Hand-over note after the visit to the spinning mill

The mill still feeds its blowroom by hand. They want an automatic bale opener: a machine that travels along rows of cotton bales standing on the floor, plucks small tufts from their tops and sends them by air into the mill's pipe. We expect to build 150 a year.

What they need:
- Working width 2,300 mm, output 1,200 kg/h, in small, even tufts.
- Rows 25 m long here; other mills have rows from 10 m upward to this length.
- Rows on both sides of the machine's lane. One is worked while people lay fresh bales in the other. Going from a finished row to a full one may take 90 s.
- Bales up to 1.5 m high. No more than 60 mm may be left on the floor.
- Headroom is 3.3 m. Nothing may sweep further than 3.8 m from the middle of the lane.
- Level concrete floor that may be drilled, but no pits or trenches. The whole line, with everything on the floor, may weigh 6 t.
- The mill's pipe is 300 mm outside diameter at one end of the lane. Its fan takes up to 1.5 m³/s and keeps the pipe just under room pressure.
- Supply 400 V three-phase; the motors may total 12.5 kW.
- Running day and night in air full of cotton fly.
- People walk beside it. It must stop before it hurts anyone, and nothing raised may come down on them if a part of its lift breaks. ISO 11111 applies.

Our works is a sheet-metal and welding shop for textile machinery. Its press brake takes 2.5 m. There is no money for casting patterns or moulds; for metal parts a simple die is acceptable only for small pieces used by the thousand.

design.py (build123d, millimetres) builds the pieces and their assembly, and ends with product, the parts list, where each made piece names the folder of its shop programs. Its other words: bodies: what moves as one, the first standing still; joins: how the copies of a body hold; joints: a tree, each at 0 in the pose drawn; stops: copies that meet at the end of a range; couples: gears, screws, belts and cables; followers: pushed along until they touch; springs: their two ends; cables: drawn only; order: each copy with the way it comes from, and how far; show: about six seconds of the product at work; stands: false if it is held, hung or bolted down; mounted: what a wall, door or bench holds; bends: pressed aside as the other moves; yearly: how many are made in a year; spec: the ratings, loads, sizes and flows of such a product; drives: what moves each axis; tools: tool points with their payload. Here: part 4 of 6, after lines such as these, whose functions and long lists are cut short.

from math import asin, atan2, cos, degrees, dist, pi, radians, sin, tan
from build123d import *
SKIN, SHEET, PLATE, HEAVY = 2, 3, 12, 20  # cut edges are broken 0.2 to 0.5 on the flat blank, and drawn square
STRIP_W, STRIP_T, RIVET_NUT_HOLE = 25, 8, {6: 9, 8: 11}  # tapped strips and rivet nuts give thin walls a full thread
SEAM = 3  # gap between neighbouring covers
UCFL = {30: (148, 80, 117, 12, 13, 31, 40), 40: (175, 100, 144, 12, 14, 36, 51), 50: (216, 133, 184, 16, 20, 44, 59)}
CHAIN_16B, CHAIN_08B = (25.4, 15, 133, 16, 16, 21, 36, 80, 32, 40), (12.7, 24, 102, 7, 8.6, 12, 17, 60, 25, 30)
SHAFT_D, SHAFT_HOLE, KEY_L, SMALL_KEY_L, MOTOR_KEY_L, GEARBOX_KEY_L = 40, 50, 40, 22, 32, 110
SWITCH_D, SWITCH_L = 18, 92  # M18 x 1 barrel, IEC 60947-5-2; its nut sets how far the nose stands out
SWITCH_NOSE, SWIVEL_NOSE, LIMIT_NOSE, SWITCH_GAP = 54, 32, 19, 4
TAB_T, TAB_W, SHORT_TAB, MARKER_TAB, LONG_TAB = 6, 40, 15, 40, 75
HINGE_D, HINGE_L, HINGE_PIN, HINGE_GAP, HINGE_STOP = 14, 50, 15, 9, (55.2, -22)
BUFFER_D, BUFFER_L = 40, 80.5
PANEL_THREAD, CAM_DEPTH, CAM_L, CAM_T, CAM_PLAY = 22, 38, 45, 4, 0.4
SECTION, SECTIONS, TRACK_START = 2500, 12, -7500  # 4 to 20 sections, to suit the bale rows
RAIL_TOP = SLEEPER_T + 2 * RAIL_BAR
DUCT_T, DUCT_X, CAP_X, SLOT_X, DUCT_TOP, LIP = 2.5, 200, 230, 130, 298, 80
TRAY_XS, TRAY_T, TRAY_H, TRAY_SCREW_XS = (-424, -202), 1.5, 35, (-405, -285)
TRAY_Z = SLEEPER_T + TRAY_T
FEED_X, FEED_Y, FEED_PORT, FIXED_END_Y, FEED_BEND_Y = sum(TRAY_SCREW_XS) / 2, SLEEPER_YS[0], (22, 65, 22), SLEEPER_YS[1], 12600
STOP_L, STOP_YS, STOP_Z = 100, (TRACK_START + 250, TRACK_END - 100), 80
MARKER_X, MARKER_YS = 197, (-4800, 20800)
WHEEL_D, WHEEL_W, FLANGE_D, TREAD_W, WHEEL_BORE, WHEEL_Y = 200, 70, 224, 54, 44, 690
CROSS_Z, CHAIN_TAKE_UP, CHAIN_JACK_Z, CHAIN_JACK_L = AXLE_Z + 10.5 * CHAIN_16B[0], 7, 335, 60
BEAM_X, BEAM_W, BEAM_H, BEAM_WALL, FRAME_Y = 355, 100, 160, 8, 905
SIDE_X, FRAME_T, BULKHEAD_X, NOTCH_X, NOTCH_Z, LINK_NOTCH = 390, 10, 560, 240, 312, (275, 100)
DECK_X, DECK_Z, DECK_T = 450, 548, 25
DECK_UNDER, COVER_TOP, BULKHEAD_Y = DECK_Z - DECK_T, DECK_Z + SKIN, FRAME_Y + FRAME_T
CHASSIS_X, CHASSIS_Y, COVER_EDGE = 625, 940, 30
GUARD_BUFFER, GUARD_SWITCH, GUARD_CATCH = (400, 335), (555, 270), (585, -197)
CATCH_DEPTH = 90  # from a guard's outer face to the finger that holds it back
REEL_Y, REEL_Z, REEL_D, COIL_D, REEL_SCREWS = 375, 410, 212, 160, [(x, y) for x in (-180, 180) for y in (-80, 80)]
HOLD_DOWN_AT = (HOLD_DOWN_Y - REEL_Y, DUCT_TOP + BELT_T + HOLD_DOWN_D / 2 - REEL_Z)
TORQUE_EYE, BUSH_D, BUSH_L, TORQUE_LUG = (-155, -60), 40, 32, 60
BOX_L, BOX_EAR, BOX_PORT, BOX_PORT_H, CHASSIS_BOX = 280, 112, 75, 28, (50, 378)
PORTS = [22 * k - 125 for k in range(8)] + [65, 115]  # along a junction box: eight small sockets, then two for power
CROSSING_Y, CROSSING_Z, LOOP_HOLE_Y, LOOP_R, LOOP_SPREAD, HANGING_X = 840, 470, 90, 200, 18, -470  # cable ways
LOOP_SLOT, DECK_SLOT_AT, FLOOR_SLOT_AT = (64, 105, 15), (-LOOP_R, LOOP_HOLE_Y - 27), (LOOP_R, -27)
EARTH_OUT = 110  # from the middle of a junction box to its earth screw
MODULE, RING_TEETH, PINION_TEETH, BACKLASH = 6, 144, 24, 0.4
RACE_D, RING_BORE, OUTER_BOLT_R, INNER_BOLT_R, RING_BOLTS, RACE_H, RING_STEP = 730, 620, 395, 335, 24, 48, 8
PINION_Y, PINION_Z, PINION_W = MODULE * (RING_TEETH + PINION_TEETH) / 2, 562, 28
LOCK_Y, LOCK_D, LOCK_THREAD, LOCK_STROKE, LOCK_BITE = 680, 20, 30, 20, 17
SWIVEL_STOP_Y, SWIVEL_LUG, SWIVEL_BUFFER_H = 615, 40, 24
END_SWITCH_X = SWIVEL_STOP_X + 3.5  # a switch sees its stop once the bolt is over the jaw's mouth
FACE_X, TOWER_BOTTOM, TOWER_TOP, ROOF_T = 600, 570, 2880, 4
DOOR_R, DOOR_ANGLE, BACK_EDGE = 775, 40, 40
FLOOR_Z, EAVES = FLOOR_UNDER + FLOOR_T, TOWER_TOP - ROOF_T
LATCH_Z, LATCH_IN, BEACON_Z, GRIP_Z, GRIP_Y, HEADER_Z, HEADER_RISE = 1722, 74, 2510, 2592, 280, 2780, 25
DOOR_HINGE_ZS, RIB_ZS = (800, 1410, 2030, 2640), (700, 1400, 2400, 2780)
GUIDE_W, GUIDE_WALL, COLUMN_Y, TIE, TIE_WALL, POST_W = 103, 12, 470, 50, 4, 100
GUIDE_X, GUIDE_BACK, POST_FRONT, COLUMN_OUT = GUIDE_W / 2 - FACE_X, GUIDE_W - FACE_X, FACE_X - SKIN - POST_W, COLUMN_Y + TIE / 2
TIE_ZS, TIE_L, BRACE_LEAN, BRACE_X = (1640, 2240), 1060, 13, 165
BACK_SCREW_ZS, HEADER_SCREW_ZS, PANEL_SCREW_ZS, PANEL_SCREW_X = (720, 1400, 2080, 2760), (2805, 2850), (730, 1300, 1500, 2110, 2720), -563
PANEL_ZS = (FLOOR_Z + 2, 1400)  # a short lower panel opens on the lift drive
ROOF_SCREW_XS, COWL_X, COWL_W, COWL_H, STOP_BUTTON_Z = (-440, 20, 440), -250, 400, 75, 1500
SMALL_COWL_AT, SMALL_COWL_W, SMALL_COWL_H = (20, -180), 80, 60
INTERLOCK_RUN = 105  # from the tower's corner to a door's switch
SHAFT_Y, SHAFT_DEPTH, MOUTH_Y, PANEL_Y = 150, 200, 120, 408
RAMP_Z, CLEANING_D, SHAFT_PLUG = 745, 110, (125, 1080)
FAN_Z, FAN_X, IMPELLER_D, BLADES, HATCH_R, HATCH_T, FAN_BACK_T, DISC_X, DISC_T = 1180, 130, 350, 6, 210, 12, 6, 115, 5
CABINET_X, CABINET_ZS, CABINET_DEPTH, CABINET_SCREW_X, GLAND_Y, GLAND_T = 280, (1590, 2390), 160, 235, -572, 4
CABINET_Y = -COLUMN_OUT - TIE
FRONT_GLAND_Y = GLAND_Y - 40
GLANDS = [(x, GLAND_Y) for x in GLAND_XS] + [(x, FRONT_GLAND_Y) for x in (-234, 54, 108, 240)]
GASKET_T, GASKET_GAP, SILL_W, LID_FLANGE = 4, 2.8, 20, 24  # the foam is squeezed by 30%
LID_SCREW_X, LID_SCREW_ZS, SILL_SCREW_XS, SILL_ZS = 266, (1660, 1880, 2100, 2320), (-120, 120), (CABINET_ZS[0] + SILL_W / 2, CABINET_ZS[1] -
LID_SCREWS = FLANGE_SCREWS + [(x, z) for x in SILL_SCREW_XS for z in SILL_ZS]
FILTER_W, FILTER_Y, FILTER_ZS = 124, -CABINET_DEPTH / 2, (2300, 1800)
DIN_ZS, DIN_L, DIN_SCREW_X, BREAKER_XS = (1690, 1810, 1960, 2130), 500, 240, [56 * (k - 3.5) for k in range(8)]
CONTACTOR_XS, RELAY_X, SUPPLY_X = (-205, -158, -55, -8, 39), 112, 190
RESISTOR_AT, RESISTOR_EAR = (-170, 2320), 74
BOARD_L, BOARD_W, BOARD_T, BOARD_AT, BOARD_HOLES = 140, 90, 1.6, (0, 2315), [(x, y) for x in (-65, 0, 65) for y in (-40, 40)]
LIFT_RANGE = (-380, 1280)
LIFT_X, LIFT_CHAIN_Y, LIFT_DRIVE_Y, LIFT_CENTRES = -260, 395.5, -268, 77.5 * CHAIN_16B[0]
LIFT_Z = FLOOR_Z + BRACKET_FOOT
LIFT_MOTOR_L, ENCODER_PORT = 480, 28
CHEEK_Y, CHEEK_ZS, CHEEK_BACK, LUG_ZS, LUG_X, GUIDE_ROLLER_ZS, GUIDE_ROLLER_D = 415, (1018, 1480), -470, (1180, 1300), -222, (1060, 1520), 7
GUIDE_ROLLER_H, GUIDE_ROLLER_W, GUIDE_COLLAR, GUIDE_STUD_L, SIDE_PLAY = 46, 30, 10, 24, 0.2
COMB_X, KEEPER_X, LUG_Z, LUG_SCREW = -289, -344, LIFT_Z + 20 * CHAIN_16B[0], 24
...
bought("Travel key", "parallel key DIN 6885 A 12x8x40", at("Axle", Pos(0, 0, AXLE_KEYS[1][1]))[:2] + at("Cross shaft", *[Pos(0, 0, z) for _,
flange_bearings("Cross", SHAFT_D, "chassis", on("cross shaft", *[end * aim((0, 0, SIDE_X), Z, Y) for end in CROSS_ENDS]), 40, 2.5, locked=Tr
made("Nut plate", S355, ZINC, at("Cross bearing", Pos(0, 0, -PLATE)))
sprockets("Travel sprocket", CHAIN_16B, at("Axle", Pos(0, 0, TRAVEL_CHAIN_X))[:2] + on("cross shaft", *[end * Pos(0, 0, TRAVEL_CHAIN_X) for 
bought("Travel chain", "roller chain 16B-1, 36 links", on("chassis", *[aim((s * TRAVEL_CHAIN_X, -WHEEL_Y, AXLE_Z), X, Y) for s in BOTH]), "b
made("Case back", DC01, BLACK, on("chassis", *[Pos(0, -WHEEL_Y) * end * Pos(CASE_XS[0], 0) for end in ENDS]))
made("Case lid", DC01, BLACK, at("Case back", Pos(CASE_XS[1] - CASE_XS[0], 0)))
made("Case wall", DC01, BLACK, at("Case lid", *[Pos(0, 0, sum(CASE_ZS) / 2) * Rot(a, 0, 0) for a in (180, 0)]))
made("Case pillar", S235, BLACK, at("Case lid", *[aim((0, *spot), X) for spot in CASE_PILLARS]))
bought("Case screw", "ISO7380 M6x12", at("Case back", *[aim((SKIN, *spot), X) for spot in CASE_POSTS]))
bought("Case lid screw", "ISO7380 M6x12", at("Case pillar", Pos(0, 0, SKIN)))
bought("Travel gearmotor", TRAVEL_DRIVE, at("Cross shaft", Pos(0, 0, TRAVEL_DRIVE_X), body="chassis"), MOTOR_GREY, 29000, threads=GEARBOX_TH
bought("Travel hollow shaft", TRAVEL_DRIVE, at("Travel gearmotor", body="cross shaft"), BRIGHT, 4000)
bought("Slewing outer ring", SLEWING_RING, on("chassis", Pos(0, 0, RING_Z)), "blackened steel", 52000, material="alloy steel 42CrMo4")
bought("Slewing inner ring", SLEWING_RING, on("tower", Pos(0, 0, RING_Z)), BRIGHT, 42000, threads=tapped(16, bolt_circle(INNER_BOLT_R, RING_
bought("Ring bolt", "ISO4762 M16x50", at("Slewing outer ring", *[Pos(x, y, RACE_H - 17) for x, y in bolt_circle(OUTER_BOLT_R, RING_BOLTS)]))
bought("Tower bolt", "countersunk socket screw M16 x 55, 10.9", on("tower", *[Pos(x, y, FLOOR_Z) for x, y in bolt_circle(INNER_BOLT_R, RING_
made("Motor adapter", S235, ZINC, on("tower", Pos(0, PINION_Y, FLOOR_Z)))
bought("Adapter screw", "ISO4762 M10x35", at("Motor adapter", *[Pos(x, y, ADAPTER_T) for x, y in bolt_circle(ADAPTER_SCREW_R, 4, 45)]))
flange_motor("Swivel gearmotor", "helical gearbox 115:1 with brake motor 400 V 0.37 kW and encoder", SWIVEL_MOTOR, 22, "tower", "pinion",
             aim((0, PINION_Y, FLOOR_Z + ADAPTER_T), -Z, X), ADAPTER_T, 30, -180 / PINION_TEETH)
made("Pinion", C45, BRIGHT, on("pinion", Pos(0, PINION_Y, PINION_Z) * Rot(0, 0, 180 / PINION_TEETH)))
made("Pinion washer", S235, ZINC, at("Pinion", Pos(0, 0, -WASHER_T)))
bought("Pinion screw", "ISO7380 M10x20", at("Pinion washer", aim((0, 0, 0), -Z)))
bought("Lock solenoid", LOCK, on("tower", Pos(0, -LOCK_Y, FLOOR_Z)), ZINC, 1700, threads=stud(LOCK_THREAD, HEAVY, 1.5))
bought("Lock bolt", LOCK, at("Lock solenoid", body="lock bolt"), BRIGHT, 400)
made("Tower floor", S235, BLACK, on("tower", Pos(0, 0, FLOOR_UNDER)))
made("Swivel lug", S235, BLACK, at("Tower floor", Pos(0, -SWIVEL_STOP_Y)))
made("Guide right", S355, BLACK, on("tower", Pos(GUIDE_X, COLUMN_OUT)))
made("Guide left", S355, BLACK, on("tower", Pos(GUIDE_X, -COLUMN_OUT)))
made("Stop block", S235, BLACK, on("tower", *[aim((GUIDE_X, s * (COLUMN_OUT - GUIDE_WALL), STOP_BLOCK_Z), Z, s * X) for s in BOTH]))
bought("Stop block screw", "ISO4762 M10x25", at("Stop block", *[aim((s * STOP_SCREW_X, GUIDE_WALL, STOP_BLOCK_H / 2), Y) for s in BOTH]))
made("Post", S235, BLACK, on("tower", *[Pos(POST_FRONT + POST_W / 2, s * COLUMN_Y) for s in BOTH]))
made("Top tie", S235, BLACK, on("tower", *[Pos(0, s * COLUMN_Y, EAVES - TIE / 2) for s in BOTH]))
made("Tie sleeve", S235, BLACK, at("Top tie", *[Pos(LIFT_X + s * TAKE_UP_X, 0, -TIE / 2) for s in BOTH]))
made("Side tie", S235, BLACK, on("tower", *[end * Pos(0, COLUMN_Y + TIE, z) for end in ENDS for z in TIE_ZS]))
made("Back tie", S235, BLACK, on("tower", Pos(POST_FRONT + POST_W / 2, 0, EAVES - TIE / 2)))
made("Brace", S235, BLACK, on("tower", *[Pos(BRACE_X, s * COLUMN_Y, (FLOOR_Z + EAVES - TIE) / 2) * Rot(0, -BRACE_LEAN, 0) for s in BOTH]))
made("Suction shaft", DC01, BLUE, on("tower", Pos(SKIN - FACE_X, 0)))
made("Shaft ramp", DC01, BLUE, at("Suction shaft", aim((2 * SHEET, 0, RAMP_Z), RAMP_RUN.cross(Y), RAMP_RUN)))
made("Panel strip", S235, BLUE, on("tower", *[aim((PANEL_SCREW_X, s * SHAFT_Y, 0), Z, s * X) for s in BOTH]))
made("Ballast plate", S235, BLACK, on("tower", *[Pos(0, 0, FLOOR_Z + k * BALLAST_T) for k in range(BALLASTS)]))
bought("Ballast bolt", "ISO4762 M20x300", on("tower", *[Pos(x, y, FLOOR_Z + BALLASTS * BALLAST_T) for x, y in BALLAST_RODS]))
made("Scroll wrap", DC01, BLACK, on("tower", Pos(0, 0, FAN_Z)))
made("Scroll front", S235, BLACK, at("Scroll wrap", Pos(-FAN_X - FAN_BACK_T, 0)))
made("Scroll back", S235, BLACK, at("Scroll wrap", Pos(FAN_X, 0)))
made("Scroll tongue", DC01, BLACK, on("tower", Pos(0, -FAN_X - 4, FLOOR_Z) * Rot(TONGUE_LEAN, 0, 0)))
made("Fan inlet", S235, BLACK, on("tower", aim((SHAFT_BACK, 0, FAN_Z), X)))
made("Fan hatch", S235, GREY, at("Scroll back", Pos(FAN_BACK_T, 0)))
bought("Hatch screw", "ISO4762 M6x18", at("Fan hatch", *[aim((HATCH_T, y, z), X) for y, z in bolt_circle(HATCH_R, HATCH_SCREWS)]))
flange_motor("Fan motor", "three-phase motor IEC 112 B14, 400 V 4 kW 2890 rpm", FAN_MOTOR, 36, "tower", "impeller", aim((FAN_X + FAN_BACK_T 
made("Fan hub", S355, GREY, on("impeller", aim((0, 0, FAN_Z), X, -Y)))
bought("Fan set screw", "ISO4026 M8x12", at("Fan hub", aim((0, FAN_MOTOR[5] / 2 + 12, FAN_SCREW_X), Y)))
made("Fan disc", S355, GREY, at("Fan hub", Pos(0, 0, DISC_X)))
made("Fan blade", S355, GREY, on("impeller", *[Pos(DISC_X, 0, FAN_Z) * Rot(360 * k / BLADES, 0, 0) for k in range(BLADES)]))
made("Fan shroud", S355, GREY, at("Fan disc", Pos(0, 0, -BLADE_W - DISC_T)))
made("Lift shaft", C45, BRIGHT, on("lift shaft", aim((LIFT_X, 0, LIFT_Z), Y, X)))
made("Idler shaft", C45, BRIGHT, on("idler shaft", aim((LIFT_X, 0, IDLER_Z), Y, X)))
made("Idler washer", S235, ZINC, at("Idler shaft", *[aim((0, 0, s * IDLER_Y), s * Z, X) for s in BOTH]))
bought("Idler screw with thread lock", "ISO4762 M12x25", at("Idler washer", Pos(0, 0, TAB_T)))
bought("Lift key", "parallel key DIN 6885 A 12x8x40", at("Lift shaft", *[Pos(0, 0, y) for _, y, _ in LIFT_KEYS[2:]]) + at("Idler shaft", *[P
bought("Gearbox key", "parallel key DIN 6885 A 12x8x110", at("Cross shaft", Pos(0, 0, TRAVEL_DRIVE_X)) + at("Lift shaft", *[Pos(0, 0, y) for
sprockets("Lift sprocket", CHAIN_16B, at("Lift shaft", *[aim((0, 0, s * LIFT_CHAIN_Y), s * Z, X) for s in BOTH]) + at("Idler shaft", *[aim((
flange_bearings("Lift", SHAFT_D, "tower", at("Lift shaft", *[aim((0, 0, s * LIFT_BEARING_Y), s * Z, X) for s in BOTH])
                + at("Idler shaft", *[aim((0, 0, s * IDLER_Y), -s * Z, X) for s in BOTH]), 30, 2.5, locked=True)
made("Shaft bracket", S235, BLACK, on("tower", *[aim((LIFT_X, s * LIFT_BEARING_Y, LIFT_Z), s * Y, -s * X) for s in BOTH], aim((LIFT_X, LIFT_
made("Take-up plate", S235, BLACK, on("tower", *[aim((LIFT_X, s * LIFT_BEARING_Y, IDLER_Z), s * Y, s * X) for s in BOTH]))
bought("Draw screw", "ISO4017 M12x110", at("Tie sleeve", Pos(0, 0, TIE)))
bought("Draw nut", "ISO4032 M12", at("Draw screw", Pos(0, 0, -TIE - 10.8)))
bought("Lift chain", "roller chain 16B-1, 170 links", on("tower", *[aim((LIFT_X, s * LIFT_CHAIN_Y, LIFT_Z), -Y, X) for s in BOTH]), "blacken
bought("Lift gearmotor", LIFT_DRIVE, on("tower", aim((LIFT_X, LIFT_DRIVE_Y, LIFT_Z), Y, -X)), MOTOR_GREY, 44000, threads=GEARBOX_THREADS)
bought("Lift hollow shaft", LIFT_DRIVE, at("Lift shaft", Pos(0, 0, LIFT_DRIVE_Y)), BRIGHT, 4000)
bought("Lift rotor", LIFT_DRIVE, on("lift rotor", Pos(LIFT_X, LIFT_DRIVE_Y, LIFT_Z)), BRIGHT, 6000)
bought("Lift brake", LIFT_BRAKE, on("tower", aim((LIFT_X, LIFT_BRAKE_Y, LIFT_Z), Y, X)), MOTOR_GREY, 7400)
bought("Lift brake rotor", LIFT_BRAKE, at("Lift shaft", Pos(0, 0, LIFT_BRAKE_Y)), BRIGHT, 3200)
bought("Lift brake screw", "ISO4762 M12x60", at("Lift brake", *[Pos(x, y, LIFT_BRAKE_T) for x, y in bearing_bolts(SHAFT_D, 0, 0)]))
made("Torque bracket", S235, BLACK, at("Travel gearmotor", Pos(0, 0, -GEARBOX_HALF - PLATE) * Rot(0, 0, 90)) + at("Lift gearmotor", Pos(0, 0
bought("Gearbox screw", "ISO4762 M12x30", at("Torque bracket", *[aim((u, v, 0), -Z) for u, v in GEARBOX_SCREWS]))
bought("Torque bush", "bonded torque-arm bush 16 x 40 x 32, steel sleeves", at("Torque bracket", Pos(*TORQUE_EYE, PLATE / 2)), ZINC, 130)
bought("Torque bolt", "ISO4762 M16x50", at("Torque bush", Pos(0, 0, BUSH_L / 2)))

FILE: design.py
made("Torque lug", S235, BLACK, [(body, place * Pos(0, 0, -BUSH_L / 2) * Rot(0, 0, a)) for (body, place), a in zip(COPIES["Torque bush"], (-90, 0))])
made("Catch rack", S355, BLACK, on("tower", *[Pos(GUIDE_BACK, s * RACK_Y, RACK_START) for s in BOTH]))

# Switches on their tabs
LIMIT_ZS = [LUG_Z + end + s * (PIVOT_HEAD_D / 2 - 5) for end, s in zip(LIFT_RANGE, BOTH)]  # a pivot's head reaches each switch 5 before the stop

made("Switch tab", S235, DARK_GREEN, on("chassis", aim((MARKER_X, FRAME_Y - MARKER_TAB, DUCT_TOP + 11 + SWITCH_NOSE), Z, -X))
     + on("arm", *[aim((ROOT_X - TERMINAL_BACK, s * (ARM_Y - SKIN - SWITCH_GAP - SWITCH_NOSE), SHELF_Z + MARKER_TAB), -s * Y, s * X) for s in BOTH]))
made("Long switch tab", S235, BLACK, on("tower", *[aim((GUIDE_BACK + LONG_TAB, -CHEEK_OUT - PIVOT_L - SWITCH_GAP - LIMIT_NOSE, z), -Y, -Z) for z in LIMIT_ZS]))
# A safety switch sees metal at rest: the catch of a guard or flap, a shut door or cover, a comb's toe. Each moves away from it, so no knock reaches it
made("Short switch tab", S235, DARK_GREEN, at("Bulkhead", *[aim((s * GUARD_SWITCH[0], -SHORT_TAB, GUARD_SWITCH[1]), -Z, X) for s in BOTH])
     + on("arm", *[place * aim((-s * FLAP_SWITCH[0], *FLAP_SWITCH[1:]), -Z, -s * Y) for _, place, s in FLAPS])
     + on("tower", *[lip_plane(INTERLOCK_RUN, TIE_ZS[1] + TIE / 2 + SHORT_TAB, s).location * aim((0, 0, -SKIN - SWITCH_GAP - SWITCH_NOSE), -Z, -Y) for s in BOTH])
     + on("arm", *[aim((SLACK_X, s * (CHEEK_Y - SHORT_TAB), LUG_Z + COMB_TOE[1] + SWITCH_GAP + SWITCH_NOSE), Z, -s * X) for s in BOTH]))
switches("Marker switch", at("Switch tab")[:1])
switches("Cover switch", at("Switch tab")[1:], safe=True)
switches("Limit switch", at("Long switch tab"), LIMIT_NOSE)
switches("Guard switch", at("Short switch tab")[:4], safe=True)
switches("Flap switch", at("Short switch tab")[4:6], safe=True)
switches("Door switch", at("Short switch tab")[6:8], safe=True)
switches("Slack switch", at("Short switch tab")[8:], safe=True)
switches("Swivel switch", on("tower", *[Pos(s * END_SWITCH_X, -SWIVEL_STOP_Y, FLOOR_Z) for s in BOTH]), SWIVEL_NOSE)

# Switch cabinet
made("Cabinet", DC01, GREY, on("tower", Pos(0, CABINET_Y)))
made("Cabinet top", DC01, GREY, at("Cabinet", Pos(0, 0, CABINET_ZS[1])))
made("Gland plate", DC01, GREY, at("Cabinet", Pos(0, 0, CABINET_ZS[0] - GLAND_T)))
made("Cabinet sill", S235, GREY, at("Cabinet", *[aim((0, -CABINET_DEPTH, z), X, -Z) for z in SILL_ZS]))
made("Cabinet lid", DC01, GREY, at("Cabinet", Pos(0, -CABINET_DEPTH - GASKET_GAP)))
bought("Lid gasket", "self-adhesive closed-cell EPDM foam strip 20 x 4, by the metre", at("Cabinet lid"), "black rubber", 30, material="foam")
bought("Earth stud", "STUD M6x12", at("Cabinet lid", aim((0, -SKIN, TIE_ZS[0]), Y)))
bought("Earth nut", "ISO4032 M6", at("Earth stud", Pos(0, 0, SKIN)))
bought("Cabinet screw", "ISO7380 M8x12", at("Cabinet", *[aim((s * CABINET_SCREW_X, -SKIN, z), -Y) for s in BOTH for z in TIE_ZS]))
bought("Lid screw", "ISO7380 M5x12", at("Cabinet lid", *[aim((x, -SKIN, z), -Y) for x, z in LID_SCREWS]))
made("Lid strip", S235, GREY, at("Cabinet", *[Pos(s * LID_SCREW_X, SKIN - CABINET_DEPTH) for s in BOTH]))
for unit, what, grams, s, z in zip(("Exit filter", "Filter fan"), ("snap-in exit filter 148", "snap-in filter fan 148, 24 V 5 W, 60 m3/h"), (120, 400), BOTH, FILTER_ZS):
    bought(unit, what, at("Cabinet", aim((s * CABINET_X, FILTER_Y, z), s * X, Y)), "#c8cac6 plastic", grams, material="ABS V0")
bought("Cable gland", "cable gland M25 x 1.5 with sealing insert", on("tower", *[aim((*spot, CABINET_ZS[0] - GLAND_T), -Z, Y) for spot in GLANDS]), "#2b2d2e plastic", 18, threads=stud(25, 9, 1.5))
bought("Mains gland", "cable gland M32 x 1.5 with sealing insert for four cores of 7", on("tower", aim((LOOP_R, FRONT_GLAND_Y, CABINET_ZS[0] - GLAND_T), -Z, Y)), "#2b2d2e plastic", 30, threads=stud(32, 9, 1.5))
bought("DIN rail", "top-hat rail 35 x 7.5 x 500", at("Cabinet", *[aim((0, -SKIN, z), -Y, X) for z in DIN_ZS]), ZINC, 170)
bought("DIN rail screw", "ISO7380 M5x10", at("DIN rail", *[Pos(s * DIN_SCREW_X, 0, 1) for s in BOTH]))
bought("DIN rail nut", "ISO4032 M5", at("DIN rail screw", aim((0, 0, -1 - SKIN), -Z)))
bought("Braking resistor", "aluminium-cased braking resistor IP65, 220 ohm 300 W, with thermal switch", at("Cabinet", aim((RESISTOR_AT[0], -SKIN, RESISTOR_AT[1]), -Y, X)), "aluminium", 550)
bought("Resistor screw", "ISO7380 M5x10", at("Braking resistor", *[Pos(s * RESISTOR_EAR, 0, SKIN) for s in BOTH]))
bought("Resistor nut", "ISO4032 M5", at("Resistor screw", aim((0, 0, -2 * SKIN), -Z)))


def on_rail(row, *xs):
    return on("tower", *[places("DIN rail")[row] * Pos(x, 0) for x in xs])


bought("Terminal strip", "three-deck plug-in terminal strip 400 V 41 A with earth terminals", on_rail(0, 0), "#9a9c98 plastic", 900, material="PA6 V0")
bought("Isolator", "main switch and circuit breaker, 3-pole 400 V 32 A", on_rail(1, BREAKER_XS[0]), "#d8d8d2 plastic", 380, material="PA6 V0")
bought("Branch breaker", "motor-protective circuit breaker, 3-pole 400 V 6.3 A", on_rail(1, *BREAKER_XS[1:3], *BREAKER_XS[5:]), "#d8d8d2 plastic", 330, material="PA6 V0")
bought("Motor breaker", "motor-protective circuit breaker, 3-pole 400 V 8 to 12 A", on_rail(1, *BREAKER_XS[3:5]), "#d8d8d2 plastic", 330, material="PA6 V0")
bought("Contactor", "contactor 400 V 32 A, coil 24 V, with overload relay", on_rail(2, *CONTACTOR_XS), "#3a3d40 plastic", 520, material="PA6 V0")
bought("Safety relay", "two-channel safety relay 24 V with monitored reset", on_rail(2, RELAY_X), "#e0b81c plastic", 200, material="PA6 V0")
bought("Power supply", "power supply 400 V to 24 V 5 A", on_rail(2, SUPPLY_X), "#b9bcc0 plastic", 700, material="PA6 V0")
INVERTERS = {"Travel inverter": (0.75, [-165]), "Lift inverter": (1.5, [-55]), "Small inverter": (0.37, [55, 165])}
for unit, (kilowatts, xs) in INVERTERS.items():
    bought(unit, f"frequency inverter 400 V {kilowatts} kW with braking chopper, brake output and safe torque off", on_rail(3, *xs), "#2b2d2e plastic", 1200, material="PA6 V0")
RAIL_ROWS = (["Terminal strip"], ["Isolator", "Branch breaker", "Motor breaker"], ["Contactor", "Safety relay", "Power supply"], list(INVERTERS))
made("Control board", "FR4", "green", at("Cabinet", aim((BOARD_AT[0], -10, BOARD_AT[1]), -Y, X)))
bought("Standoff", "STANDOFF M3x10", at("Control board", *[Pos(x, y, -10) for x, y in BOARD_HOLES]))
bought("Board screw", "ISO7380 M3x6", at("Control board", *[Pos(x, y, BOARD_T) for x, y in BOARD_HOLES]))
JUNCTION_BOX = "plug-in junction box IP65, 400 V 32 A and 24 V, with bus input module and hard-wired two-channel stop loop"
bought("Junction box", JUNCTION_BOX, on("chassis", aim((-SIDE_X, *CHASSIS_BOX), -X, -Z)) + on("arm", aim((ROOT_X + END_T, 0, ARM_BOX_Z), X, Z)), "#2b2d2e plastic", 1100)
bought("Box screw", "ISO7380 M6x12", at("Junction box", *[Pos(s * BOX_EAR, 0, SHEET) for s in BOTH]))

# Tower skin
BLIND = "roll-up apron 296 wide, coated fabric on aluminium slats 15.5 x 1.5, by the metre"
bought("Lower blind", BLIND, on("tower", Pos(BLIND_T / 2 - FACE_X, 0, BLIND_END_ZS[0])), "#1e2e3e plastic", 600, material="fabric")
bought("Upper blind", BLIND, on("tower", Pos(BLIND_T / 2 - FACE_X, 0, BLIND_END_ZS[1]) * Rot(180, 0, 0)), "#1e2e3e plastic", 1850, material="fabric")
bought("Blind screw", "ISO7380 M6x12", on("tower", *[aim((-FACE_X, s * BLIND_SCREW_Y, BLIND_END_ZS[0]), -X) for s in BOTH]))
made("Face panel right", DC01, GREY, on("tower", Pos(-FACE_X, 0)))
made("Face panel left", DC01, GREY, at("Face panel right"))
made("Lower panel", DC01, GREY, at("Face panel right", Pos(0, 0, sum(PANEL_ZS)) * Rot(180, 0, 0), Pos()))
bought("Face panel screw", "ISO7380 M6x8", on("tower", *[aim((PANEL_SCREW_X, s * (SHAFT_Y + STRIP_T + SKIN), z), s * Y) for s in BOTH for z in PANEL_SCREW_ZS]))
bought("Grip", "snap-in recessed grip 110 x 40", on("tower", *[aim((-FACE_X, s * GRIP_Y, GRIP_Z), -X, Y) for s in BOTH]), "#55585c plastic", 25, material="ABS")
made("Header", DC01, GREEN, at("Face panel right"))
bought("Header screw", "ISO7380 M6x12", at("Header", *[aim((-SHEET, y, z), -X) for y, z in symmetric([(BLIND_SCREW_Y, BLIND_END_ZS[1]), *[(COLUMN_Y, z) for z in HEADER_SCREW_ZS]])]))
made("Back panel", DC01, GREEN, on("tower"))
bought("Back panel screw", "ISO7380 M6x12", on("tower", *[aim((FACE_X, s * COLUMN_Y, z), X) for s in BOTH for z in BACK_SCREW_ZS]))
bought("Stop button", "emergency stop button 22 mm, two normally closed contacts", on("tower", aim((FACE_X, 0, STOP_BUTTON_Z), X)), "#c0281e plastic", 70, threads=stud(PANEL_THREAD, 45, 1.5))
panel_nuts("Stop button nut", "Stop button")
made("Door right", DC01, GREEN, on(DOORS[1]))
made("Door left", DC01, GREEN, on(DOORS[-1]))
made("Door rib", DC01, GREEN, [(DOORS[s], end * Pos(0, 0, z)) for s, end in zip(BOTH, ENDS) for z in RIB_ZS])
DOOR_HINGE = on_lip(BACK_EDGE + SEAM / 2)
hinges("Door", "tower", [(DOORS[s], aim((DOOR_HINGE[0], s * DOOR_HINGE[1], z), s * Z, (*polar(1, -s * DOOR_ANGLE), 0)), s) for s in BOTH for z in DOOR_HINGE_ZS])
latches("Door latch", [(DOORS[s], lip_plane(LATCH_IN, LATCH_Z, s).location) for s in BOTH])
made("Door keeper", S235, BLACK, on("tower", *[aim(lip_plane(LATCH_IN, LATCH_Z - CAM_L + 9, s).origin, s * Z, (*polar(1, s * DOOR_ANGLE), 0)) for s in BOTH]))
bought("Beacon", "warning lamp 24 V 3 W on wall bracket", [(DOORS[s], aim((0, s * DOOR_R, BEACON_Z), s * Y, Z)) for s in BOTH], "#e0481c plastic", 180, threads=stud(PANEL_THREAD, 16, 1.5))
panel_nuts("Beacon nut", "Beacon", 0.12)
made("Roof", DC01, GREEN, on("tower", Pos(0, 0, EAVES)))
made("Roof cowl", DC01, GREY, at("Roof", Pos(COWL_X, 0, ROOF_T)))
made("Small cowl", DC01, GREY, at("Roof", Pos(*SMALL_COWL_AT, ROOF_T)))
bought("Lift stop", "rubber stop 30 x 10, M8 stud", on("tower", *[aim((x, y, z), way) for z, way in ((FLOOR_Z, Z), (STOP_BLOCK_Z, -Z)) for x, y in LIFT_STOPS]), "black rubber", 18, material="rubber NR", threads=stud(8, 8))
bought("Roof screw", "ISO7380 M8x12", at("Roof", *[Pos(x, s * COLUMN_Y, ROOF_T) for s in BOTH for x in ROOF_SCREW_XS]))

# Lift slide and drop catches
made("Slide cheek", S355, BLACK, on("arm", *[Pos(0, s * (CHEEK_Y + HEAVY / 2)) for s in BOTH]))
made("Slide pad", S355, BLACK, on("arm", *[aim((ROOT_X + END_T + HEAVY / 2, s * ROOT_BOLT_Y, 0), Z, s * X) for s in BOTH]))
made("Slide plate", S355, BLACK, on("arm", Pos(SLIDE_X - PLATE, 0)))
made("Mouth seal", "felt", "grey felt", on("arm", Pos(SLIDE_X, 0)))
GUIDE_ROLLER = "combined track roller bearing 77.7 with eccentric M24 stud"  # the eccentrics that level the arm are drawn central
bought("Guide shim", "pack of shim rings DIN 988 25 x 36, 1 + 0.5 + 0.3 thick, chosen at assembly",
       on("arm", *[aim((GUIDE_X, s * CHEEK_OUT, z), s * Y) for s in BOTH for z in GUIDE_ROLLER_ZS]), BRIGHT, 7)
bought("Guide roller stud", GUIDE_ROLLER, at("Guide shim", Pos(0, 0, GUIDE_SHIM_T)), BRIGHT, 550, threads=stud(24, GUIDE_STUD_L, 1.5))
bought("Guide roller", GUIDE_ROLLER, [(f"guide roller {k + 1}", place) for k, place in enumerate(places("Guide roller stud"))], BRIGHT, 750)
CATCHES = list(zip(BOTH, ("", " 2")))  # each lift chain has its own comb, pawl and rack
made("Comb key", S355, BLACK, on("arm", *[Pos(COMB_X, 0, LUG_Z) * end * Pos(0, CHEEK_Y) for end in ENDS]))
made("Comb spacer", S235, ZINC, at("Comb key"))
made("Catch comb", WEAR_STEEL, "blackened steel", [(f"catch comb{tag}", Pos(COMB_X, s * (LIFT_CHAIN_Y - 0.2), LUG_Z)) for s, tag in CATCHES])
made("Comb cover", S235, ZINC, at("Comb key", Pos(0, -COMB_KEY_OUT)))
bought("Comb screw", "ISO4762 M8x20", at("Comb cover", *[aim((0, -TAB_T, s * COMB_SCREW_Z), -Y) for s in BOTH]))
made("Chain keeper", S235, ZINC, on("arm", *[Pos(KEEPER_X, 0, LUG_Z) * end * Pos(0, CHEEK_Y - 14) for end in ENDS]))
bought("Lug screw", "ISO4762 M12x45", at("Chain keeper", *[aim((0, -14, s * LUG_SCREW), -Y) for s in BOTH]))
made("Pawl pivot", C45, "blackened steel", on("arm", *[aim((PAWL_X, s * CHEEK_OUT, LUG_Z), s * Y) for s in BOTH]))
bought("Pawl screw", "ISO4762 M20x50", at("Pawl pivot", aim((0, 0, -HEAVY), -Z)))
made("Catch pawl", WEAR_STEEL, "blackened steel", [(f"pawl{tag}", Pos(PAWL_X, s * PAWL_Y, LUG_Z)) for s, tag in CATCHES])
bought("Feeler pin", "ISO2338 12x70", [(body, place * aim((FEELER[0], s * PAWL_T / 2, FEELER[1]), -s * Y)) for s, (body, place) in zip(BOTH, COPIES["Catch pawl"])])
bought("Spring spigot", "ISO4762 M5x8", at("Catch pawl", aim((SPRING_XS[0] - PAWL_X, 0, SPRING_Z - LUG_Z), X)))
made("Spring seat", S235, BLACK, on("arm", *[aim((SPRING_XS[1], s * CHEEK_OUT, SPRING_Z), s * Z, X) for s in BOTH]))
bought("Seat screw", "ISO4762 M12x40", at("Spring seat", aim((SEAT_SCREW, 25, 0), Y)))
made("Catch spring", "spring steel", BRIGHT, on("arm", *[aim((SPRING_XS[0], s * PAWL_Y, SPRING_Z), X) for s in BOTH]))
bought("Root dowel", "ISO2338 12x30", on("arm", *[aim((ROOT_X + 2, s * ROOT_BOLT_Y, DOWEL_Z), X) for s in BOTH]))
bought("Root bolt", "ISO4762 M16x35", on("arm", *[aim((ROOT_X, s * ROOT_BOLT_Y, z), -X) for s in BOTH for z in ROOT_BOLT_ZS]))

# Arm housing and covers
ARM_BACK = Pos(ROOT_X, 0, ROOT_TOP) * Rot(0, -SLOPE, 0)
made("Root plate", S355, GREEN, on("arm", Pos(ROOT_X, 0)))
made("Tip plate", S355, RED, on("arm", Pos(TIP_X - END_T, 0)))
made("Hood wall right", S235, GREEN, on("arm", Pos(ARM_X, 0)))
made("Hood wall left", S235, GREEN, at("Hood wall right"))
made("Arm shelf", S235, GREEN, at("Hood wall right", *[end * Pos(0, 0, SHELF_Z) for end in ENDS]))
made("Arm back", S235, GREEN, on("arm", ARM_BACK))
made("Throat half", S235, GREEN, on("arm", *[Pos(ROOT_X + END_T, 0, sum(THROAT_ZS) / 2) * Rot(a, 0, 0) for a in (180, 0)]))
made("Side cover right", DC01, GREEN, at("Hood wall right", body=COVERS[1]))
made("Side cover left", DC01, GREEN, at("Hood wall right", body=COVERS[-1]))
hinges("Cover", "arm", [(COVERS[s], ARM_BACK * aim((-run, s * ARM_Y, -COVER_EDGE - SEAM / 2), -s * X, Z), s) for s in BOTH for run in COVER_HINGE_RUNS])
latches("Cover latch", [(COVERS[s], aim((ARM_X + x, s * ARM_Y, COVER_LATCH_Z), s * Y, -Z)) for s in BOTH for x in BUTTON_XS])
made("Cover keeper", S235, GREEN, on("arm", *[aim((ARM_X + x, s * ARM_Y, SHELF_Z), Z, s * X) for s in BOTH for x in BUTTON_XS]))
made("Flap", DC01, GREEN, [(body, place) for body, place, _ in FLAPS])
hinges("Flap", "arm", [(body, place * aim((x, ARM_Y, FLAP_HINGE_Z), -X, Z), s) for body, place, s in FLAPS for x in FLAP_HINGE_XS])
made("Flap bracket", S235, GREEN, at("Flap", Pos(0, ARM_Y - CATCH_DEPTH), body="arm"))
rubber_springs("Flap spring", at("Flap bracket", aim((0, FLAP_BRACKET_T, FLAP_BUFFER_Z), Y)))
bought("Ultrasonic sensor", "ultrasonic sensor 24 V with bezel and M12 plug", at("Flap", *[aim((x, ARM_Y, SONAR_Z), Y) for x in BUTTON_XS]), "#a3202a plastic", 80, threads=stud(PANEL_THREAD, 45, 1.5))
panel_nuts("Sensor nut", "Ultrasonic sensor")
for cover in ("Root side right", "Root side left", "Tip side right", "Tip side left", "Tip face", "Nose band", "Tip lid"):
    made(cover, DC01, GREEN, on("arm"))
made("Root lid", DC01, GREEN, on("arm", ARM_BACK))

made("Root back", DC01, GREEN, on("arm", Pos(ROOT_BACK_X, 0)))
made("Root cap", DC01, GREEN, on("arm", Pos(0, -ROOT_Y)))
bought("Cap screw", "ISO7380 M5x8", at("Root cap", *[aim((x, -SHEET, z), -Y) for x, z in CAP_SCREWS]))
bought("Cap nut", "CLINCH M5", at("Cap screw", aim((0, 0, -SHEET - SKIN), -Z)))
made("Cover post", S235, DARK_GREEN, on("arm", *[aim((ROOT_BACK_X - SKIN, *spot), X) for spot in COVER_POSTS]) + at("Case screw", Pos(0, 0, -SKIN)))
bought("Root back screw", "ISO4017 M6x12", at("Root back", *[aim((0, *spot), X) for spot in COVER_POSTS]))
made("Tip corner", DC01, GREEN, on("arm", *[aim((TIP_FACE, s * ARM_Y, HEM_Z), Z, (SKIRT_CUT, s * (SKIRT_Y - ARM_Y), 0)) * Pos(0, s * 1.6) for s in BOTH]))
bought("Root cover screw", "ISO7380 M6x12", on("arm", *[aim((ROOT_X + END_T / 2, s * ROOT_Y, z), s * Y) for s in BOTH for z in ROOT_SCREW_ZS]))
bought("Tip cover screw", "ISO7380 M6x12", on("arm", *[aim((TIP_X - END_T / 2, s * ARM_Y, z), s * Y) for s in BOTH for z in TIP_SCREW_ZS]))
made("Shoe pan", DC01, RED, on("arm", Pos(ROOT_X, 0), Pos(TIP_X, 0) * ENDS[0]))
made("Shoe end", DC01, RED, at("Shoe pan"))
bought("Shoe plug", "rubber blanking grommet 24", at("Shoe end", *[aim((SHOE_L - SKIN, *spot), X) for spot in SHOE_PLUGS]), "black rubber", 4, material="rubber NBR")
bought("Cleaning plug", "rubber blanking grommet 110", at("Suction shaft", aim((SHAFT_PLUG[0], SHAFT_Y - SHEET, SHAFT_PLUG[1]), Y))
       + at("Hood wall right", *[aim((HOOD_PLUG[0], s * HOOD_Y, HOOD_PLUG[1]), s * Y) for s in BOTH]), "black rubber", 70, material="rubber NBR")
bought("Shoe screw", "ISO7380 M6x12", at("Shoe pan", *[aim((END_T / 2, s * ARM_Y, SHOE_SCREW_Z), s * Y) for s in BOTH]))
bought("Light barrier", "retro-reflective light barrier M18 x 1, 24 V, angled plug", at("Root plate", *[aim((END_T, y, z), X, Z) for y, z in BEAMS]), "nickel", 60, threads=stud(SWITCH_D, END_T + 2, 1))
bought("Reflector", "prism reflector 28 with M6 stud", at("Tip plate", *[aim((END_T, y, z), X) for y, z in BEAMS]), "white plastic", 8, threads=stud(6, 12))

# Reels of the duct's belt and the shaft's blinds
BELT_REEL, BLIND_REEL = "geared spring-motor belt reel 320 wide, core 90, for 28 m, with hold-down roller", "spring roller cassette 296 wide, core 36, for 1.75 m"
bought("Belt reel frame", BELT_REEL, on("chassis", *[end * Pos(0, REEL_Y, REEL_Z) for end in ENDS]), ZINC, 4000)
bought("Belt reel drum", BELT_REEL, [(f"belt reel {k + 1}", place) for k, place in enumerate(places("Belt reel frame"))], "#85878b plastic", 9000)
bought("Hold-down roller", BELT_REEL, [(f"hold-down roller {k + 1}", place * Pos(0, *HOLD_DOWN_AT)) for k, place in enumerate(places("Belt reel frame"))], ZINC, 800)
bought("Belt reel screw", "ISO4762 M8x16", at("Belt reel frame", *[aim((x, y, DECK_UNDER - REEL_Z - 4), -Z) for x, y in REEL_SCREWS]))
bought("Blind reel frame", BLIND_REEL, on("arm", *[aim((BLIND_X, 0, z), -s * Z, -s * Y) for s, z in zip(BOTH, BLIND_ZS)]), ZINC, 700)
bought("Blind reel drum", BLIND_REEL, [(f"blind reel {k + 1}", place) for k, place in enumerate(places("Blind reel frame"))], "#1e2e3e plastic", 900)
bought("Blind reel screw", "ISO7380 M6x10", at("Blind reel frame", *[aim((x, y, BLIND_REACH - 4), -Z) for x, y in BLIND_SCREWS]))
made("Reel strip", S235, GREEN, at("Blind reel frame", aim((0, BLIND_SCREWS[0][1], BLIND_REACH), X, Y)))

# Take-off roller and grid
ROLLER = aim((ARM_X, 0, ROLLER_Z), X, Y)
ROLLER_ENDS = (Pos(0, 0, ARM_L / 2), Rot(180, 0, 0) * Pos(0, 0, ARM_L / 2))
made("Roller core", S355, BRIGHT, on("take-off roller", ROLLER * Pos(0, 0, -CORE_L / 2)))
made("Drive journal", S355, BRIGHT, on("take-off roller", ROLLER * ROLLER_ENDS[0]))
made("Tip journal", S355, BRIGHT, on("take-off roller", ROLLER * ROLLER_ENDS[1]))
made("Tooth carrier", "aluminium 6063-T6", "aluminium", on("take-off roller", *[ROLLER * seat for seat in carrier_seats()]))
bought("Carrier set screw", "dog-point set screw ISO 4028 M8 x 16", at("Tooth carrier", *[Rot(0, 0, a) * aim((CORE_D / 2 + 12, 0, 0), X) for a in DOG_ANGLES]), "blackened steel", 4, threads=stud(8, 12))
made("Double tooth", "case-hardening steel 16MnCr5", BRIGHT, at("Tooth carrier", *tooth_seats()))
bought("Tooth screw", "ISO7380 M6x12", at("Double tooth", Pos(TOOTH_SCREW, 0, TOOTH_T)))
flange_bearings("Roller", 50, "arm", at("Drive journal", Pos(0, 0, END_T)) + at("Tip journal", Pos(0, 0, END_T)), 35)
bought("Roller key", "parallel key DIN 6885 A 10x8x56", at("Drive journal", Pos(0, 0, DRIVE_KEY[1])), BRIGHT, 33)
flange_motor("Roller motor", "three-phase brake motor IEC 132 B14, 400 V 5.5 kW 1450 rpm with speed sensor, long shaft 38 x 120", ROLLER_MOTOR, 62, "arm", "roller motor", aim((ROOT_X - SPIGOT_H, *MOTOR_AT), X, -Z), SPIGOT_H + END_T + 2, 35)
bought("Roller motor washer", "ISO7089 M10", at("Roller motor screw", Pos(0, 0, -2)))
made("Motor shim", S235, ZINC, at("Roller motor"))
made("Jack block", S235, DARK_GREEN, on("arm", Pos(JACK_X, MOTOR_AT[0], JACK_Z)) + on("chassis", *[Pos(s * (SIDE_X + ROOT_X - JACK_X), -WHEEL_Y, CHAIN_JACK_Z) for s in BOTH]))
bought("Jack screw", f"ISO4017 M12x{JACK_L}", on("arm", aim((JACK_X, MOTOR_AT[0], MOTOR_AT[1] - ROLLER_MOTOR[2] / 2 - 15 - JACK_L), -Z)))
bought("Chain jack screw", f"ISO4017 M12x{CHAIN_JACK_L}", at("Jack block", aim((0, 0, CROSS_Z - UCFL[SHAFT_D][1] / 2 + 0.8 - CHAIN_JACK_L - CHAIN_JACK_Z), -Z))[1:])
bought("Jack nut", "ISO4032 M12", at("Jack block", aim((0, 0, 0), -Z)))
keyed_wheels("Pulley", "V-belt pulley SPA 160 x 2, bore 38", 38, 42, 70, 3800, on("take-off roller", aim((PULLEY_X, 0, ROLLER_Z), X, Y)) + on("roller motor", aim((PULLEY_X, *MOTOR_AT), -X, -Z)))
bought("V-belt", "V-belt SPA 2032", on("arm", *[aim((PULLEY_X + z, 0, ROLLER_Z), X, (0, MOTOR_AT[1] - ROLLER_Z, -MOTOR_AT[0])) for z in VEE_ZS]), "black rubber", 240, material="rubber CR")
made("Grid holder", STAINLESS, "stainless steel", at("Hood wall right", *[end * Pos(0, HOOD_FOOT_Y, HOLDER_Z) for end in ENDS]))
made("Grid bar", STAINLESS, "stainless steel", on("arm", *[Pos(ARM_X + k * GRID_PITCH - WORK_W / 2, 0, ROLLER_Z) for k in range(LANES + 1)]))
bought("Grid screw", "ISO4017 M10x16", at("Grid holder", *[aim((x, SHEET + 2, 0), Y) for x in HOLDER_XS]))
bought("Grid washer", "ISO7089 M10", at("Grid screw", Pos(0, 0, -2)))

# Retaining rollers
made("Star tube", S235, RED, [(f"retaining roller {k + 1}", aim((ARM_X - CORE_L / 2, s * STAR_Y, STAR_Z), X, Y)) for k, s in enumerate(BOTH)])
made("Star", DC01, RED, at("Star tube", *[Pos(0, 0, (CORE_L - WORK_W) / 2 + (k + 0.5) * GRID_PITCH) for k in range(LANES)]))
made("Star journal", S355, BRIGHT, at("Star tube", *[Pos(0, 0, CORE_L / 2) * end for end in ROLLER_ENDS]))
flange_bearings("Star", 30, "arm", at("Star journal", Pos(0, 0, END_T)), 25)
flange_motor("Star gearmotor", "helical gearbox 50:1 with motor 400 V 0.37 kW", STAR_MOTOR, 16, "arm", "star motor", aim((ROOT_X, -STAR_Y, STAR_DRIVE_Z), X, -Z), END_T, 30)

DRIVEN_JOURNALS = [COPIES["Star journal"][k] for k in (0, 1, 3)]
bought("Star key", "parallel key DIN 6885 A 8x7x22", [(body, place * Pos(0, 0, STAR_KEY[1])) for body, place in DRIVEN_JOURNALS], BRIGHT, 9)
sprockets("Star sprocket", CHAIN_08B, [(body, place * aim((0, 0, STAR_CHAIN_OUT), -Z, X)) for body, place in DRIVEN_JOURNALS + COPIES["Star gearmotor shaft"]])
bought("Star drive chain", "roller chain 08B-1, 136 links", on("arm", aim((ROOT_X + STAR_CHAIN_OUT, -STAR_Y, STAR_Z), X, Y)), "blackened steel", 1200)
bought("Star link chain", "roller chain 08B-1, 104 links", on("arm", aim((TIP_X - STAR_CHAIN_OUT, -STAR_Y, STAR_Z), X, -Z)), "blackened steel", 920)
bought("Chain tensioner", "chain tensioner 08B-1, sliding shoe on a slotted bracket",
       on("arm", aim((ROOT_X + END_T, chain_back(CHAIN_08B) - STAR_Y, TENSIONER_Z), X, -Z), aim((TIP_X - END_T, TENSIONER_Y, STAR_Z + chain_back(CHAIN_08B)), -X, -Y)), ZINC, 330)
bought("Tensioner screw", "ISO4762 M8x16", at("Chain tensioner", *[Pos(*spot, 5) for spot in TENSIONER_SCREWS]))


# Hinge stops, rivet nuts and cable fittings
rivet_nuts("Hinge stop nut", 6, at("Deck cover", *guard_stops()) + at("Arm back", *cover_stops()))
bought("Hinge stop screw", "ISO4762 M6x10", at("Hinge stop nut"))
rivet_nuts("Post nut", 6, at("Back panel screw", Pos(0, 0, -SKIN)))
rivet_nuts("Blind nut", 6, at("Suction shaft", *[aim((0, s * BLIND_SCREW_Y, z), -X) for s in BOTH for z in BLIND_END_ZS]))
rivet_nuts("Roof nut", 8, at("Roof screw", Pos(0, 0, -ROOF_T)))
rivet_nuts("Cabinet nut", 8, at("Cabinet", *[aim((k * CABINET_SCREW_X, 0, z), -Y) for z, ks in zip(TIE_ZS, ((-1, 0, 1), BOTH)) for k in ks]))
bought("Earth screw", "ISO7380 M8x10", on("track", Pos(TRAY_SCREW_XS[0], FIXED_END_Y, TRAY_Z))
       + on("chassis", aim((-SIDE_X, CHASSIS_BOX[0] + EARTH_OUT, CHASSIS_BOX[1] - PORTS[3]), -X)) + at("Cabinet", aim((0, -SKIN, TIE_ZS[0]), -Y))
       + on("arm", aim((ROOT_X + END_T, EARTH_OUT, ARM_BOX_Z + PORTS[9]), X)))
bought("Mains clamp", "weld-on cable clamp 17 with rubber insert, DIN 3015", on("chassis", aim((-SIDE_X, 165, CHASSIS_BOX[1] - PORTS[8]), -X, Z)), ZINC, 90, material=S235)
bought("Loop clamp", "weld-on cable clamp 16, DIN 3015", on("tower", aim((HANGING_X, -SHAFT_Y, 1800), -Y, X)) + on("arm", aim((HANGING_X, -CHEEK_Y, 1225), Y, X)), ZINC, 90, material=S235)
grommets("Side grommet", "50", on("chassis", *[aim((s * (SIDE_X - PLATE), t * CROSSING_Y, CROSSING_Z), s * X) for s in BOTH for t in BOTH]))
grommets("Shelf grommet", "70", on("arm", *[Pos(ROOT_X - TERMINAL_BACK, s * SHELF_HOLE_Y, SHELF_Z - SHEET) for s in BOTH]))
grommets("Loop grommet", "64 x 105 x 25", at("Deck", Pos(*DECK_SLOT_AT)))
grommets("Floor grommet", "64 x 105 x 30", at("Tower floor", Pos(*FLOOR_SLOT_AT)))
grommets("Cheek grommet", "215 x 44", on("arm", *[aim((CABLE_SLOT_X, s * CHEEK_Y, CABLE_SLOT_Z), s * Y, X) for s in BOTH]))

# ---------------------------------------------------------------- what holds what
def names(name, *numbers):
    return [f"{name}-{k}" for k in numbers or range(1, len(COPIES[name]) + 1)]


def paired(kind, first, second):
    """Joins the copies of two pieces in their order; the more numerous are shared out evenly."""
    a, b = [names(n) if isinstance(n, str) else n for n in (first, second)]
    count = max(len(a), len(b))
    return [[a[k * len(a) // count], b[k * len(b) // count], kind] for k in range(count)]


def welds(first, *others):
    return [join for other in others for join in paired("weld", first, other)]


BODIES = {}
for piece, standing in COPIES.items():
    for copy, (owner, _) in zip(names(piece), standing):
        BODIES.setdefault(owner, []).append(copy)

HANDS = ("left", "right")
ROOT_POSTS, CHASSIS_POSTS = names("Cover post")[:len(COVER_POSTS)], names("Cover post")[len(COVER_POSTS):]
JOINS = [
    # MIG seams; duct caps, tapped strips and the cowl are spot welded. Roller and impeller are balanced once built
    # The rails are butt welded over a sleeper where the track is laid, and their heads ground flush
    *welds("Rail web", "Rail head"), *[[web, f"Sleeper-{k // 2 * 4 + j}", "weld"] for k, web in enumerate(names("Rail web")) for j in range(1, 6)],
    *[join for bar in ("Rail web", "Rail head") for join in welds(names(bar)[:-2], names(bar)[2:])], *welds("Duct cap", "Duct trough"), *welds("Control stand", "Stand foot"),
    *welds("Outlet wrap", "Outlet cheek", "Outlet top", ["Duct trough-1"]), *welds("Outlet top", "Outlet cheek", "Outlet stub"),
    *welds("End stop", names("Rail head", 1, 2, 2 * SECTIONS - 1, 2 * SECTIONS)),
    *welds("Deck", "Chassis side", "Bulkhead", "Inlet pipe", "Lock jaw", "Swivel stop"), *welds("Wheel beam", "Chassis side", "Bearing boss", ["Bulkhead-1"], ["Bulkhead-2"]),
    *welds("Inlet pipe", "Inlet shoe", "Seal flange"), *welds("Duct end", names("Duct trough", SECTIONS)), *welds("Switch tab", ["Bulkhead-2", *names("Arm shelf")]), *welds("Clamp strip", ["Outlet top-1", "Duct end-1"]),
    *welds("Guide left", "Long switch tab"), *welds("Short switch tab", names("Bulkhead", 1, 1, 2, 2) + names("Flap bracket") + names("Side tie", 2, 4) + names("Slide cheek")),
    *welds("Torque lug", ["Bulkhead-1", "Tower floor-1"]), *welds("Tow arm", ["Wheel beam-1"]), *welds("Case back", "Case pillar"), *welds("Case lid", "Case wall"),
    *welds("Jack block", ["Root plate-1", *names("Chassis side")]), *welds("Root plate", ROOT_POSTS), *welds("Chassis side", CHASSIS_POSTS),
    *welds("Suction shaft", "Panel strip", "Shaft ramp"), *welds("Throat half", "Reel strip"),
    *welds("Mains clamp", ["Chassis side-1"]), *welds("Loop clamp", ["Suction shaft-1", "Slide cheek-1"]),
    *welds("Guard catch", ["Guard left-1", "Guard right-1", "Guard left-2", "Guard right-2", "Flap-1", "Flap-2"]),
    *welds("Deck cover", "Guard hinge pin left", "Guard hinge pin right"), *welds("Guard left", "Guard hinge socket right"), *welds("Guard right", "Guard hinge socket left"),
    *welds("Tower floor", "Guide left", "Guide right", "Post", "Brace", "Suction shaft", "Scroll front", "Scroll back", "Shaft bracket", "Swivel lug"),
    *welds("Post", "Top tie", "Side tie", "Back tie"), *welds(["Guide left-1", "Guide right-1"], "Top tie", "Side tie", "Door keeper", "Catch rack"), *welds("Top tie", "Brace", "Tie sleeve"),
    *welds("Scroll front", "Scroll wrap", "Scroll tongue", "Fan inlet"), *welds("Scroll back", "Scroll wrap"), *welds("Fan inlet", "Suction shaft"),
    *welds("Fan disc", "Fan hub", "Fan blade"), *welds("Fan shroud", "Fan blade"),
    *welds("Cabinet", "Cabinet top", "Gland plate", "Lid strip"), *welds("Cabinet sill", ["Gland plate-1", "Cabinet top-1"]), *welds("Roof", "Roof cowl", "Small cowl"),
    *welds("Door rib", ["Door left-1", "Door right-1"]), *welds("Slide cheek", "Slide pad", "Slide plate", "Comb key"),
    *[join for end in ("Root plate", "Tip plate") for join in welds(end, "Hood wall left", "Hood wall right", "Arm shelf")], *welds("Root plate", "Arm back"),
    *welds(["Hood wall left-1", "Hood wall right-1"], "Arm shelf", "Arm back"), *welds("Throat half", "Root plate"), ["Throat half-1", "Throat half-2", "weld"],
    *welds("Arm shelf", "Cover keeper", "Flap bracket"), *welds("Shoe pan", "Shoe end"),
    *welds(["Root side left-1", "Root side right-1"], "Root lid"), *welds(["Tip side left-1", "Tip side right-1"], "Tip lid", "Tip face", "Tip corner"),
    *welds("Nose band", "Tip face", "Tip lid"), *welds("Roller core", "Drive journal", "Tip journal"),
    *welds("Grid bar", ["Grid holder-1"], ["Grid holder-2"]), *welds("Star tube", "Star", "Star journal"),
    *[join for k, hand in enumerate(HANDS) for hinge, frame, leaf in (("Door", "Back panel", f"Door {hand}"), ("Cover", "Arm back", f"Side cover {hand}"), ("Flap", [f"Arm shelf-{k + 1}"], [f"Flap-{k + 1}"]))
      for join in welds(f"{hinge} hinge pin {hand}", frame) + welds(f"{hinge} hinge socket {hand}", leaf)],
    # Wheels and fan hub are shrunk on over their keys; the pinion is keyed and clamped by its end screw. Screws in what turns or shakes are set with thread-locker
    *paired("press", "Wheel", "Axle"), *paired("press", "Wheel bearing insert", "Axle"), *paired("press", "Torque bush", "Torque bracket"),
    *paired("press", "Earth stud", "Cabinet lid"), *paired("press", "Cap nut", "Root side left"), *paired("press", "Star bearing insert", "Star journal"),
    *paired("press", "Roller bearing insert", ["Drive journal-1", "Tip journal-1"]),
    *paired("press", "Fan hub", "Fan motor shaft"),
    *paired("press", "Feeler pin", "Catch pawl"), *paired("press", "Root dowel", "Slide pad"), *paired("press", "Standoff", "Cabinet"),
    *paired("crimp", "Hinge stop nut", ["Deck cover-1"] * 2 + ["Arm back-1"]), *paired("crimp", "Post nut", "Post"), *paired("crimp", "Blind nut", "Suction shaft"),
    *paired("crimp", "Roof nut", "Top tie"), *paired("crimp", "Cabinet nut", names("Side tie", 1, 2)),
    *paired("glue", "Mouth seal", "Slide plate"), *paired("glue", "Swivel seal", "Seal flange"), *paired("glue", "Lid gasket", "Cabinet lid"), *paired("magnet", "Marker", names("Duct cap", 4, 2 * SECTIONS)),
    *paired("snap", "Grip", ["Face panel left-1", "Face panel right-1"]), *paired("snap", ["Exit filter-1", "Filter fan-1"], "Cabinet"),
    *[[copy, f"DIN rail-{row}", "snap"] for row, devices in enumerate(RAIL_ROWS, 1) for device in devices for copy in names(device)],
]


# ---------------------------------------------------------------- how it moves
def hinge(body, carrier, point, axis, name=None, **more):
    return {"name": name or body, "type": "hinge", "on": carrier, "moves": body, "at": list(point), "axis": list(axis), **more}


def slide(name, body, carrier, point, axis, ends, **more):
    return {"name": name, "type": "slide", "on": carrier, "moves": body, "at": list(point), "axis": list(axis), "range": list(ends), **more}


def hinge_axis(name):
    return (places(name)[0] * Pos(0, HINGE_OUT)).position


def latch_joint(name, k, axis):
    carrier, place = COPIES[name][k - 1]
    return hinge(f"{name.lower()} {k}", carrier, place.position, axis, range=[0, 90], holds_by=[f"{name}-{k}", f"{name} spindle-{k}"])


HOOK_REACH = BULKHEAD_Y + PLATE + BUFFER_L
TRAVEL_RANGE = (STOP_YS[0] + HOOK_REACH, STOP_YS[1] - HOOK_REACH)
HINGE_OUT, DOOR_OPEN, COVER_OPEN = HINGE_D / 2 + 0.5, 196, 210.8
JOINTS = [
    slide("travel", "chassis", "track", (0, 0, RAIL_TOP), Y, TRAVEL_RANGE),
    hinge("tower", "chassis", (0, 0, DECK_Z + RACE_H / 2), Z, "swivel", range=[-180, 0], after={"lift": 300, "lock": LOCK_STROKE}),
    slide("lift", "arm", "tower", (GUIDE_X, 0, LUG_Z), Z, LIFT_RANGE),
    hinge("take-off roller", "arm", (ARM_X, 0, ROLLER_Z), X),
    *[hinge(f"retaining roller {k + 1}", "arm", (ARM_X, s * STAR_Y, STAR_Z), X) for k, s in enumerate(BOTH)],
    hinge("impeller", "tower", (FAN_X, 0, FAN_Z), X, "fan"),
    slide("lock", "lock bolt", "tower", (0, -LOCK_Y, FLOOR_Z), Z, (0, LOCK_STROKE)),
    *[hinge(body, "chassis", place.position, X) for body, place in COPIES["Wheel"]],
    hinge("cross shaft", "chassis", (0, -WHEEL_Y, CROSS_Z), X),
    *[hinge(body, "chassis", place.position, X) for body, place in COPIES["Belt reel drum"] + COPIES["Hold-down roller"]],
    hinge("pinion", "tower", (0, PINION_Y, FLOOR_Z), Z),
    *[hinge(body, "tower", place.position, Y) for body, place in COPIES["Lift shaft"] + COPIES["Idler shaft"]],
    hinge("lift rotor", "tower", (LIFT_X, LIFT_DRIVE_Y, LIFT_Z + LIFT_MOTOR_L / 2), Z),
    *[hinge(body, "arm", (place * Pos(0, 0, GUIDE_COLLAR + GUIDE_ROLLER_W / 2)).position, Y) for body, place in COPIES["Guide roller"]],
    *[hinge(body, "arm", place.position, Y) for body, place in COPIES["Blind reel drum"]],
    hinge("roller motor", "arm", (ROOT_X, *MOTOR_AT), X),
    hinge("star motor", "arm", (ROOT_X, -STAR_Y, STAR_DRIVE_Z), X),
    *[hinge(f"pawl{tag}", "arm", (PAWL_X, s * PAWL_Y, LUG_Z), Y, f"drop catch{tag}", range=[0, PAWL_SWING]) for s, tag in CATCHES],
    *[slide(f"chain slack{tag}", f"catch comb{tag}", "arm", (COMB_X, s * LIFT_CHAIN_Y, LUG_Z), -Z, (0, COMB_SLOT), holds_by=[f"Catch comb-{k}", f"Lift chain-{k}"]) for k, (s, tag) in enumerate(CATCHES, 1)],
    *[hinge(body, "chassis", (place * Pos(s * CHASSIS_X / 2, HINGE_OUT, -COVER_EDGE - SEAM / 2)).position, -place.x_axis.direction, range=[0, 8]) for body, place, s in GUARDS],
    *[hinge(body, "arm", (ARM_X, s * (ARM_Y + HINGE_OUT), FLAP_HINGE_Z), -s * X, range=[0, 10]) for body, _, s in FLAPS],
    *[hinge(DOORS[s], "tower", hinge_axis(f"Door hinge pin {hand}"), -s * Z, range=[0, DOOR_OPEN], lifts_off=True, after={f"door latch {k}": 90}) for k, s, hand in zip((1, 2), BOTH, HANDS)],
    # A side cover swings up past the vertical and leans on the arm's back
    *[hinge(COVERS[s], "arm", hinge_axis(f"Cover hinge pin {hand}"), s * ARM_BACK.x_axis.direction, range=[0, COVER_OPEN], after={f"cover latch {j}": 90 for j in (k, k + 1)},
            holds_by=[f"Cover latch cam-{k}", f"Cover keeper-{k}"]) for k, s, hand in zip((1, 3), BOTH, HANDS)],
    *[latch_joint("Door latch", k, -s * place.z_axis.direction) for k, s, place in zip((1, 2), BOTH, places("Door latch"))],
    *[latch_joint("Cover latch", k, Y) for k in range(1, 5)],
]


def couple(follows, drive, follower, driver, **how):
    return {"follows": follows, "drive": drive, "between": [follower, driver], **how}


def per_mm(diameter):
    return degrees(2 / diameter)


COUPLES = [
    couple("wheel 1", "travel", "Wheel-1", "Rail head-5", ratio=-per_mm(WHEEL_D), friction=True),
    couple("cross shaft", "wheel 1", "Travel sprocket-3", "Travel sprocket-1", belt="Travel chain-1"),
    couple("wheel 2", "cross shaft", "Travel sprocket-2", "Travel sprocket-4", belt="Travel chain-2"),
    couple("pinion", "swivel", "Pinion-1", "Slewing outer ring-1", ratio=RING_TEETH / PINION_TEETH),
    couple("lift shaft", "lift", "Lift sprocket-1", "Chain keeper-1", ratio=per_mm(2 * pitch_radius(CHAIN_16B)), belt="Lift chain-1"),
    couple("idler shaft", "lift shaft", "Lift sprocket-4", "Lift sprocket-2", belt="Lift chain-2"),
    couple("lift rotor", "lift shaft", "Lift rotor-1", "Lift hollow shaft-1", ratio=180, unit=True),
    couple("roller motor", "take-off roller", "Pulley-2", "Pulley-1", belt="V-belt-1"),
    couple("star motor", "retaining roller 1", "Star sprocket-4", "Star sprocket-1", belt="Star drive chain-1"),
    couple("retaining roller 2", "retaining roller 1", "Star sprocket-3", "Star sprocket-2", belt="Star link chain-1"),
]
DRIVES = [
    {"joint": "travel", "by": ["Travel gearmotor-1", "Travel hollow shaft-1"], "rated": 2500, "peak": 4500, "speed": 250, "brake": True},
    {"joint": "swivel", "by": ["Swivel gearmotor-1", "Swivel gearmotor shaft-1"], "rated": 800, "peak": 1500, "speed": 12, "brake": True},
    {"joint": "lift", "by": ["Lift gearmotor-1", "Lift rotor-1"], "rated": 13000, "peak": 20000, "speed": 50, "brake": True},
    {"joint": "take-off roller", "by": ["Roller motor-1", "Roller motor shaft-1"], "rated": 35, "peak": 85, "speed": 8700, "brake": True},
    {"joint": "retaining roller 1", "by": ["Star gearmotor-1", "Star gearmotor shaft-1"], "rated": 100, "peak": 180, "speed": 166, "brake": False},
    {"joint": "fan", "by": ["Fan motor-1", "Fan motor shaft-1"], "rated": 13, "peak": 30, "speed": 17340, "brake": False},
    {"joint": "lock", "by": ["Lock solenoid-1", "Lock bolt-1"], "rated": 30, "peak": 60, "speed": 100, "brake": False},
]


# ---------------------------------------------------------------- cables
def cable(d, *route, finish="black rubber", radius=0):
    """route: a body's name, then the corners that lie on it; each corner is rounded to the radius, or to four diameters."""
    corners, body = [], None
    for item in route:
        if isinstance(item, str):
            body = item
        else:
            corners.append((body, Vector(item)))
    points = [point for _, point in corners]
    ways = [(b - a).normalized() for a, b in zip(points, points[1:])]
    through = [(*corners[0], ways[0])]
    for k in range(1, len(points) - 1):
        start, _, end = corner_arc(*points[k - 1:k + 2], radius or 4 * d)
        through += [(corners[k][0], start, ways[k - 1]), (corners[k][0], end, ways[k])]
    through.append((*corners[-1], ways[-1]))
    return {"d": d, "finish": finish, "through": [[body, list(point), list(way)] for body, point, way in through]}


MAINS, TRUNK, POWER, SIGNAL, WIRE, SINGLE_CORE, BUNDLE = 20, 16, 10, 5, 4, 7, 17  # diameters
CHASSIS_RUN, ARM_RUN = -SIDE_X - BOX_PORT_H, ROOT_X + END_T + BOX_PORT_H
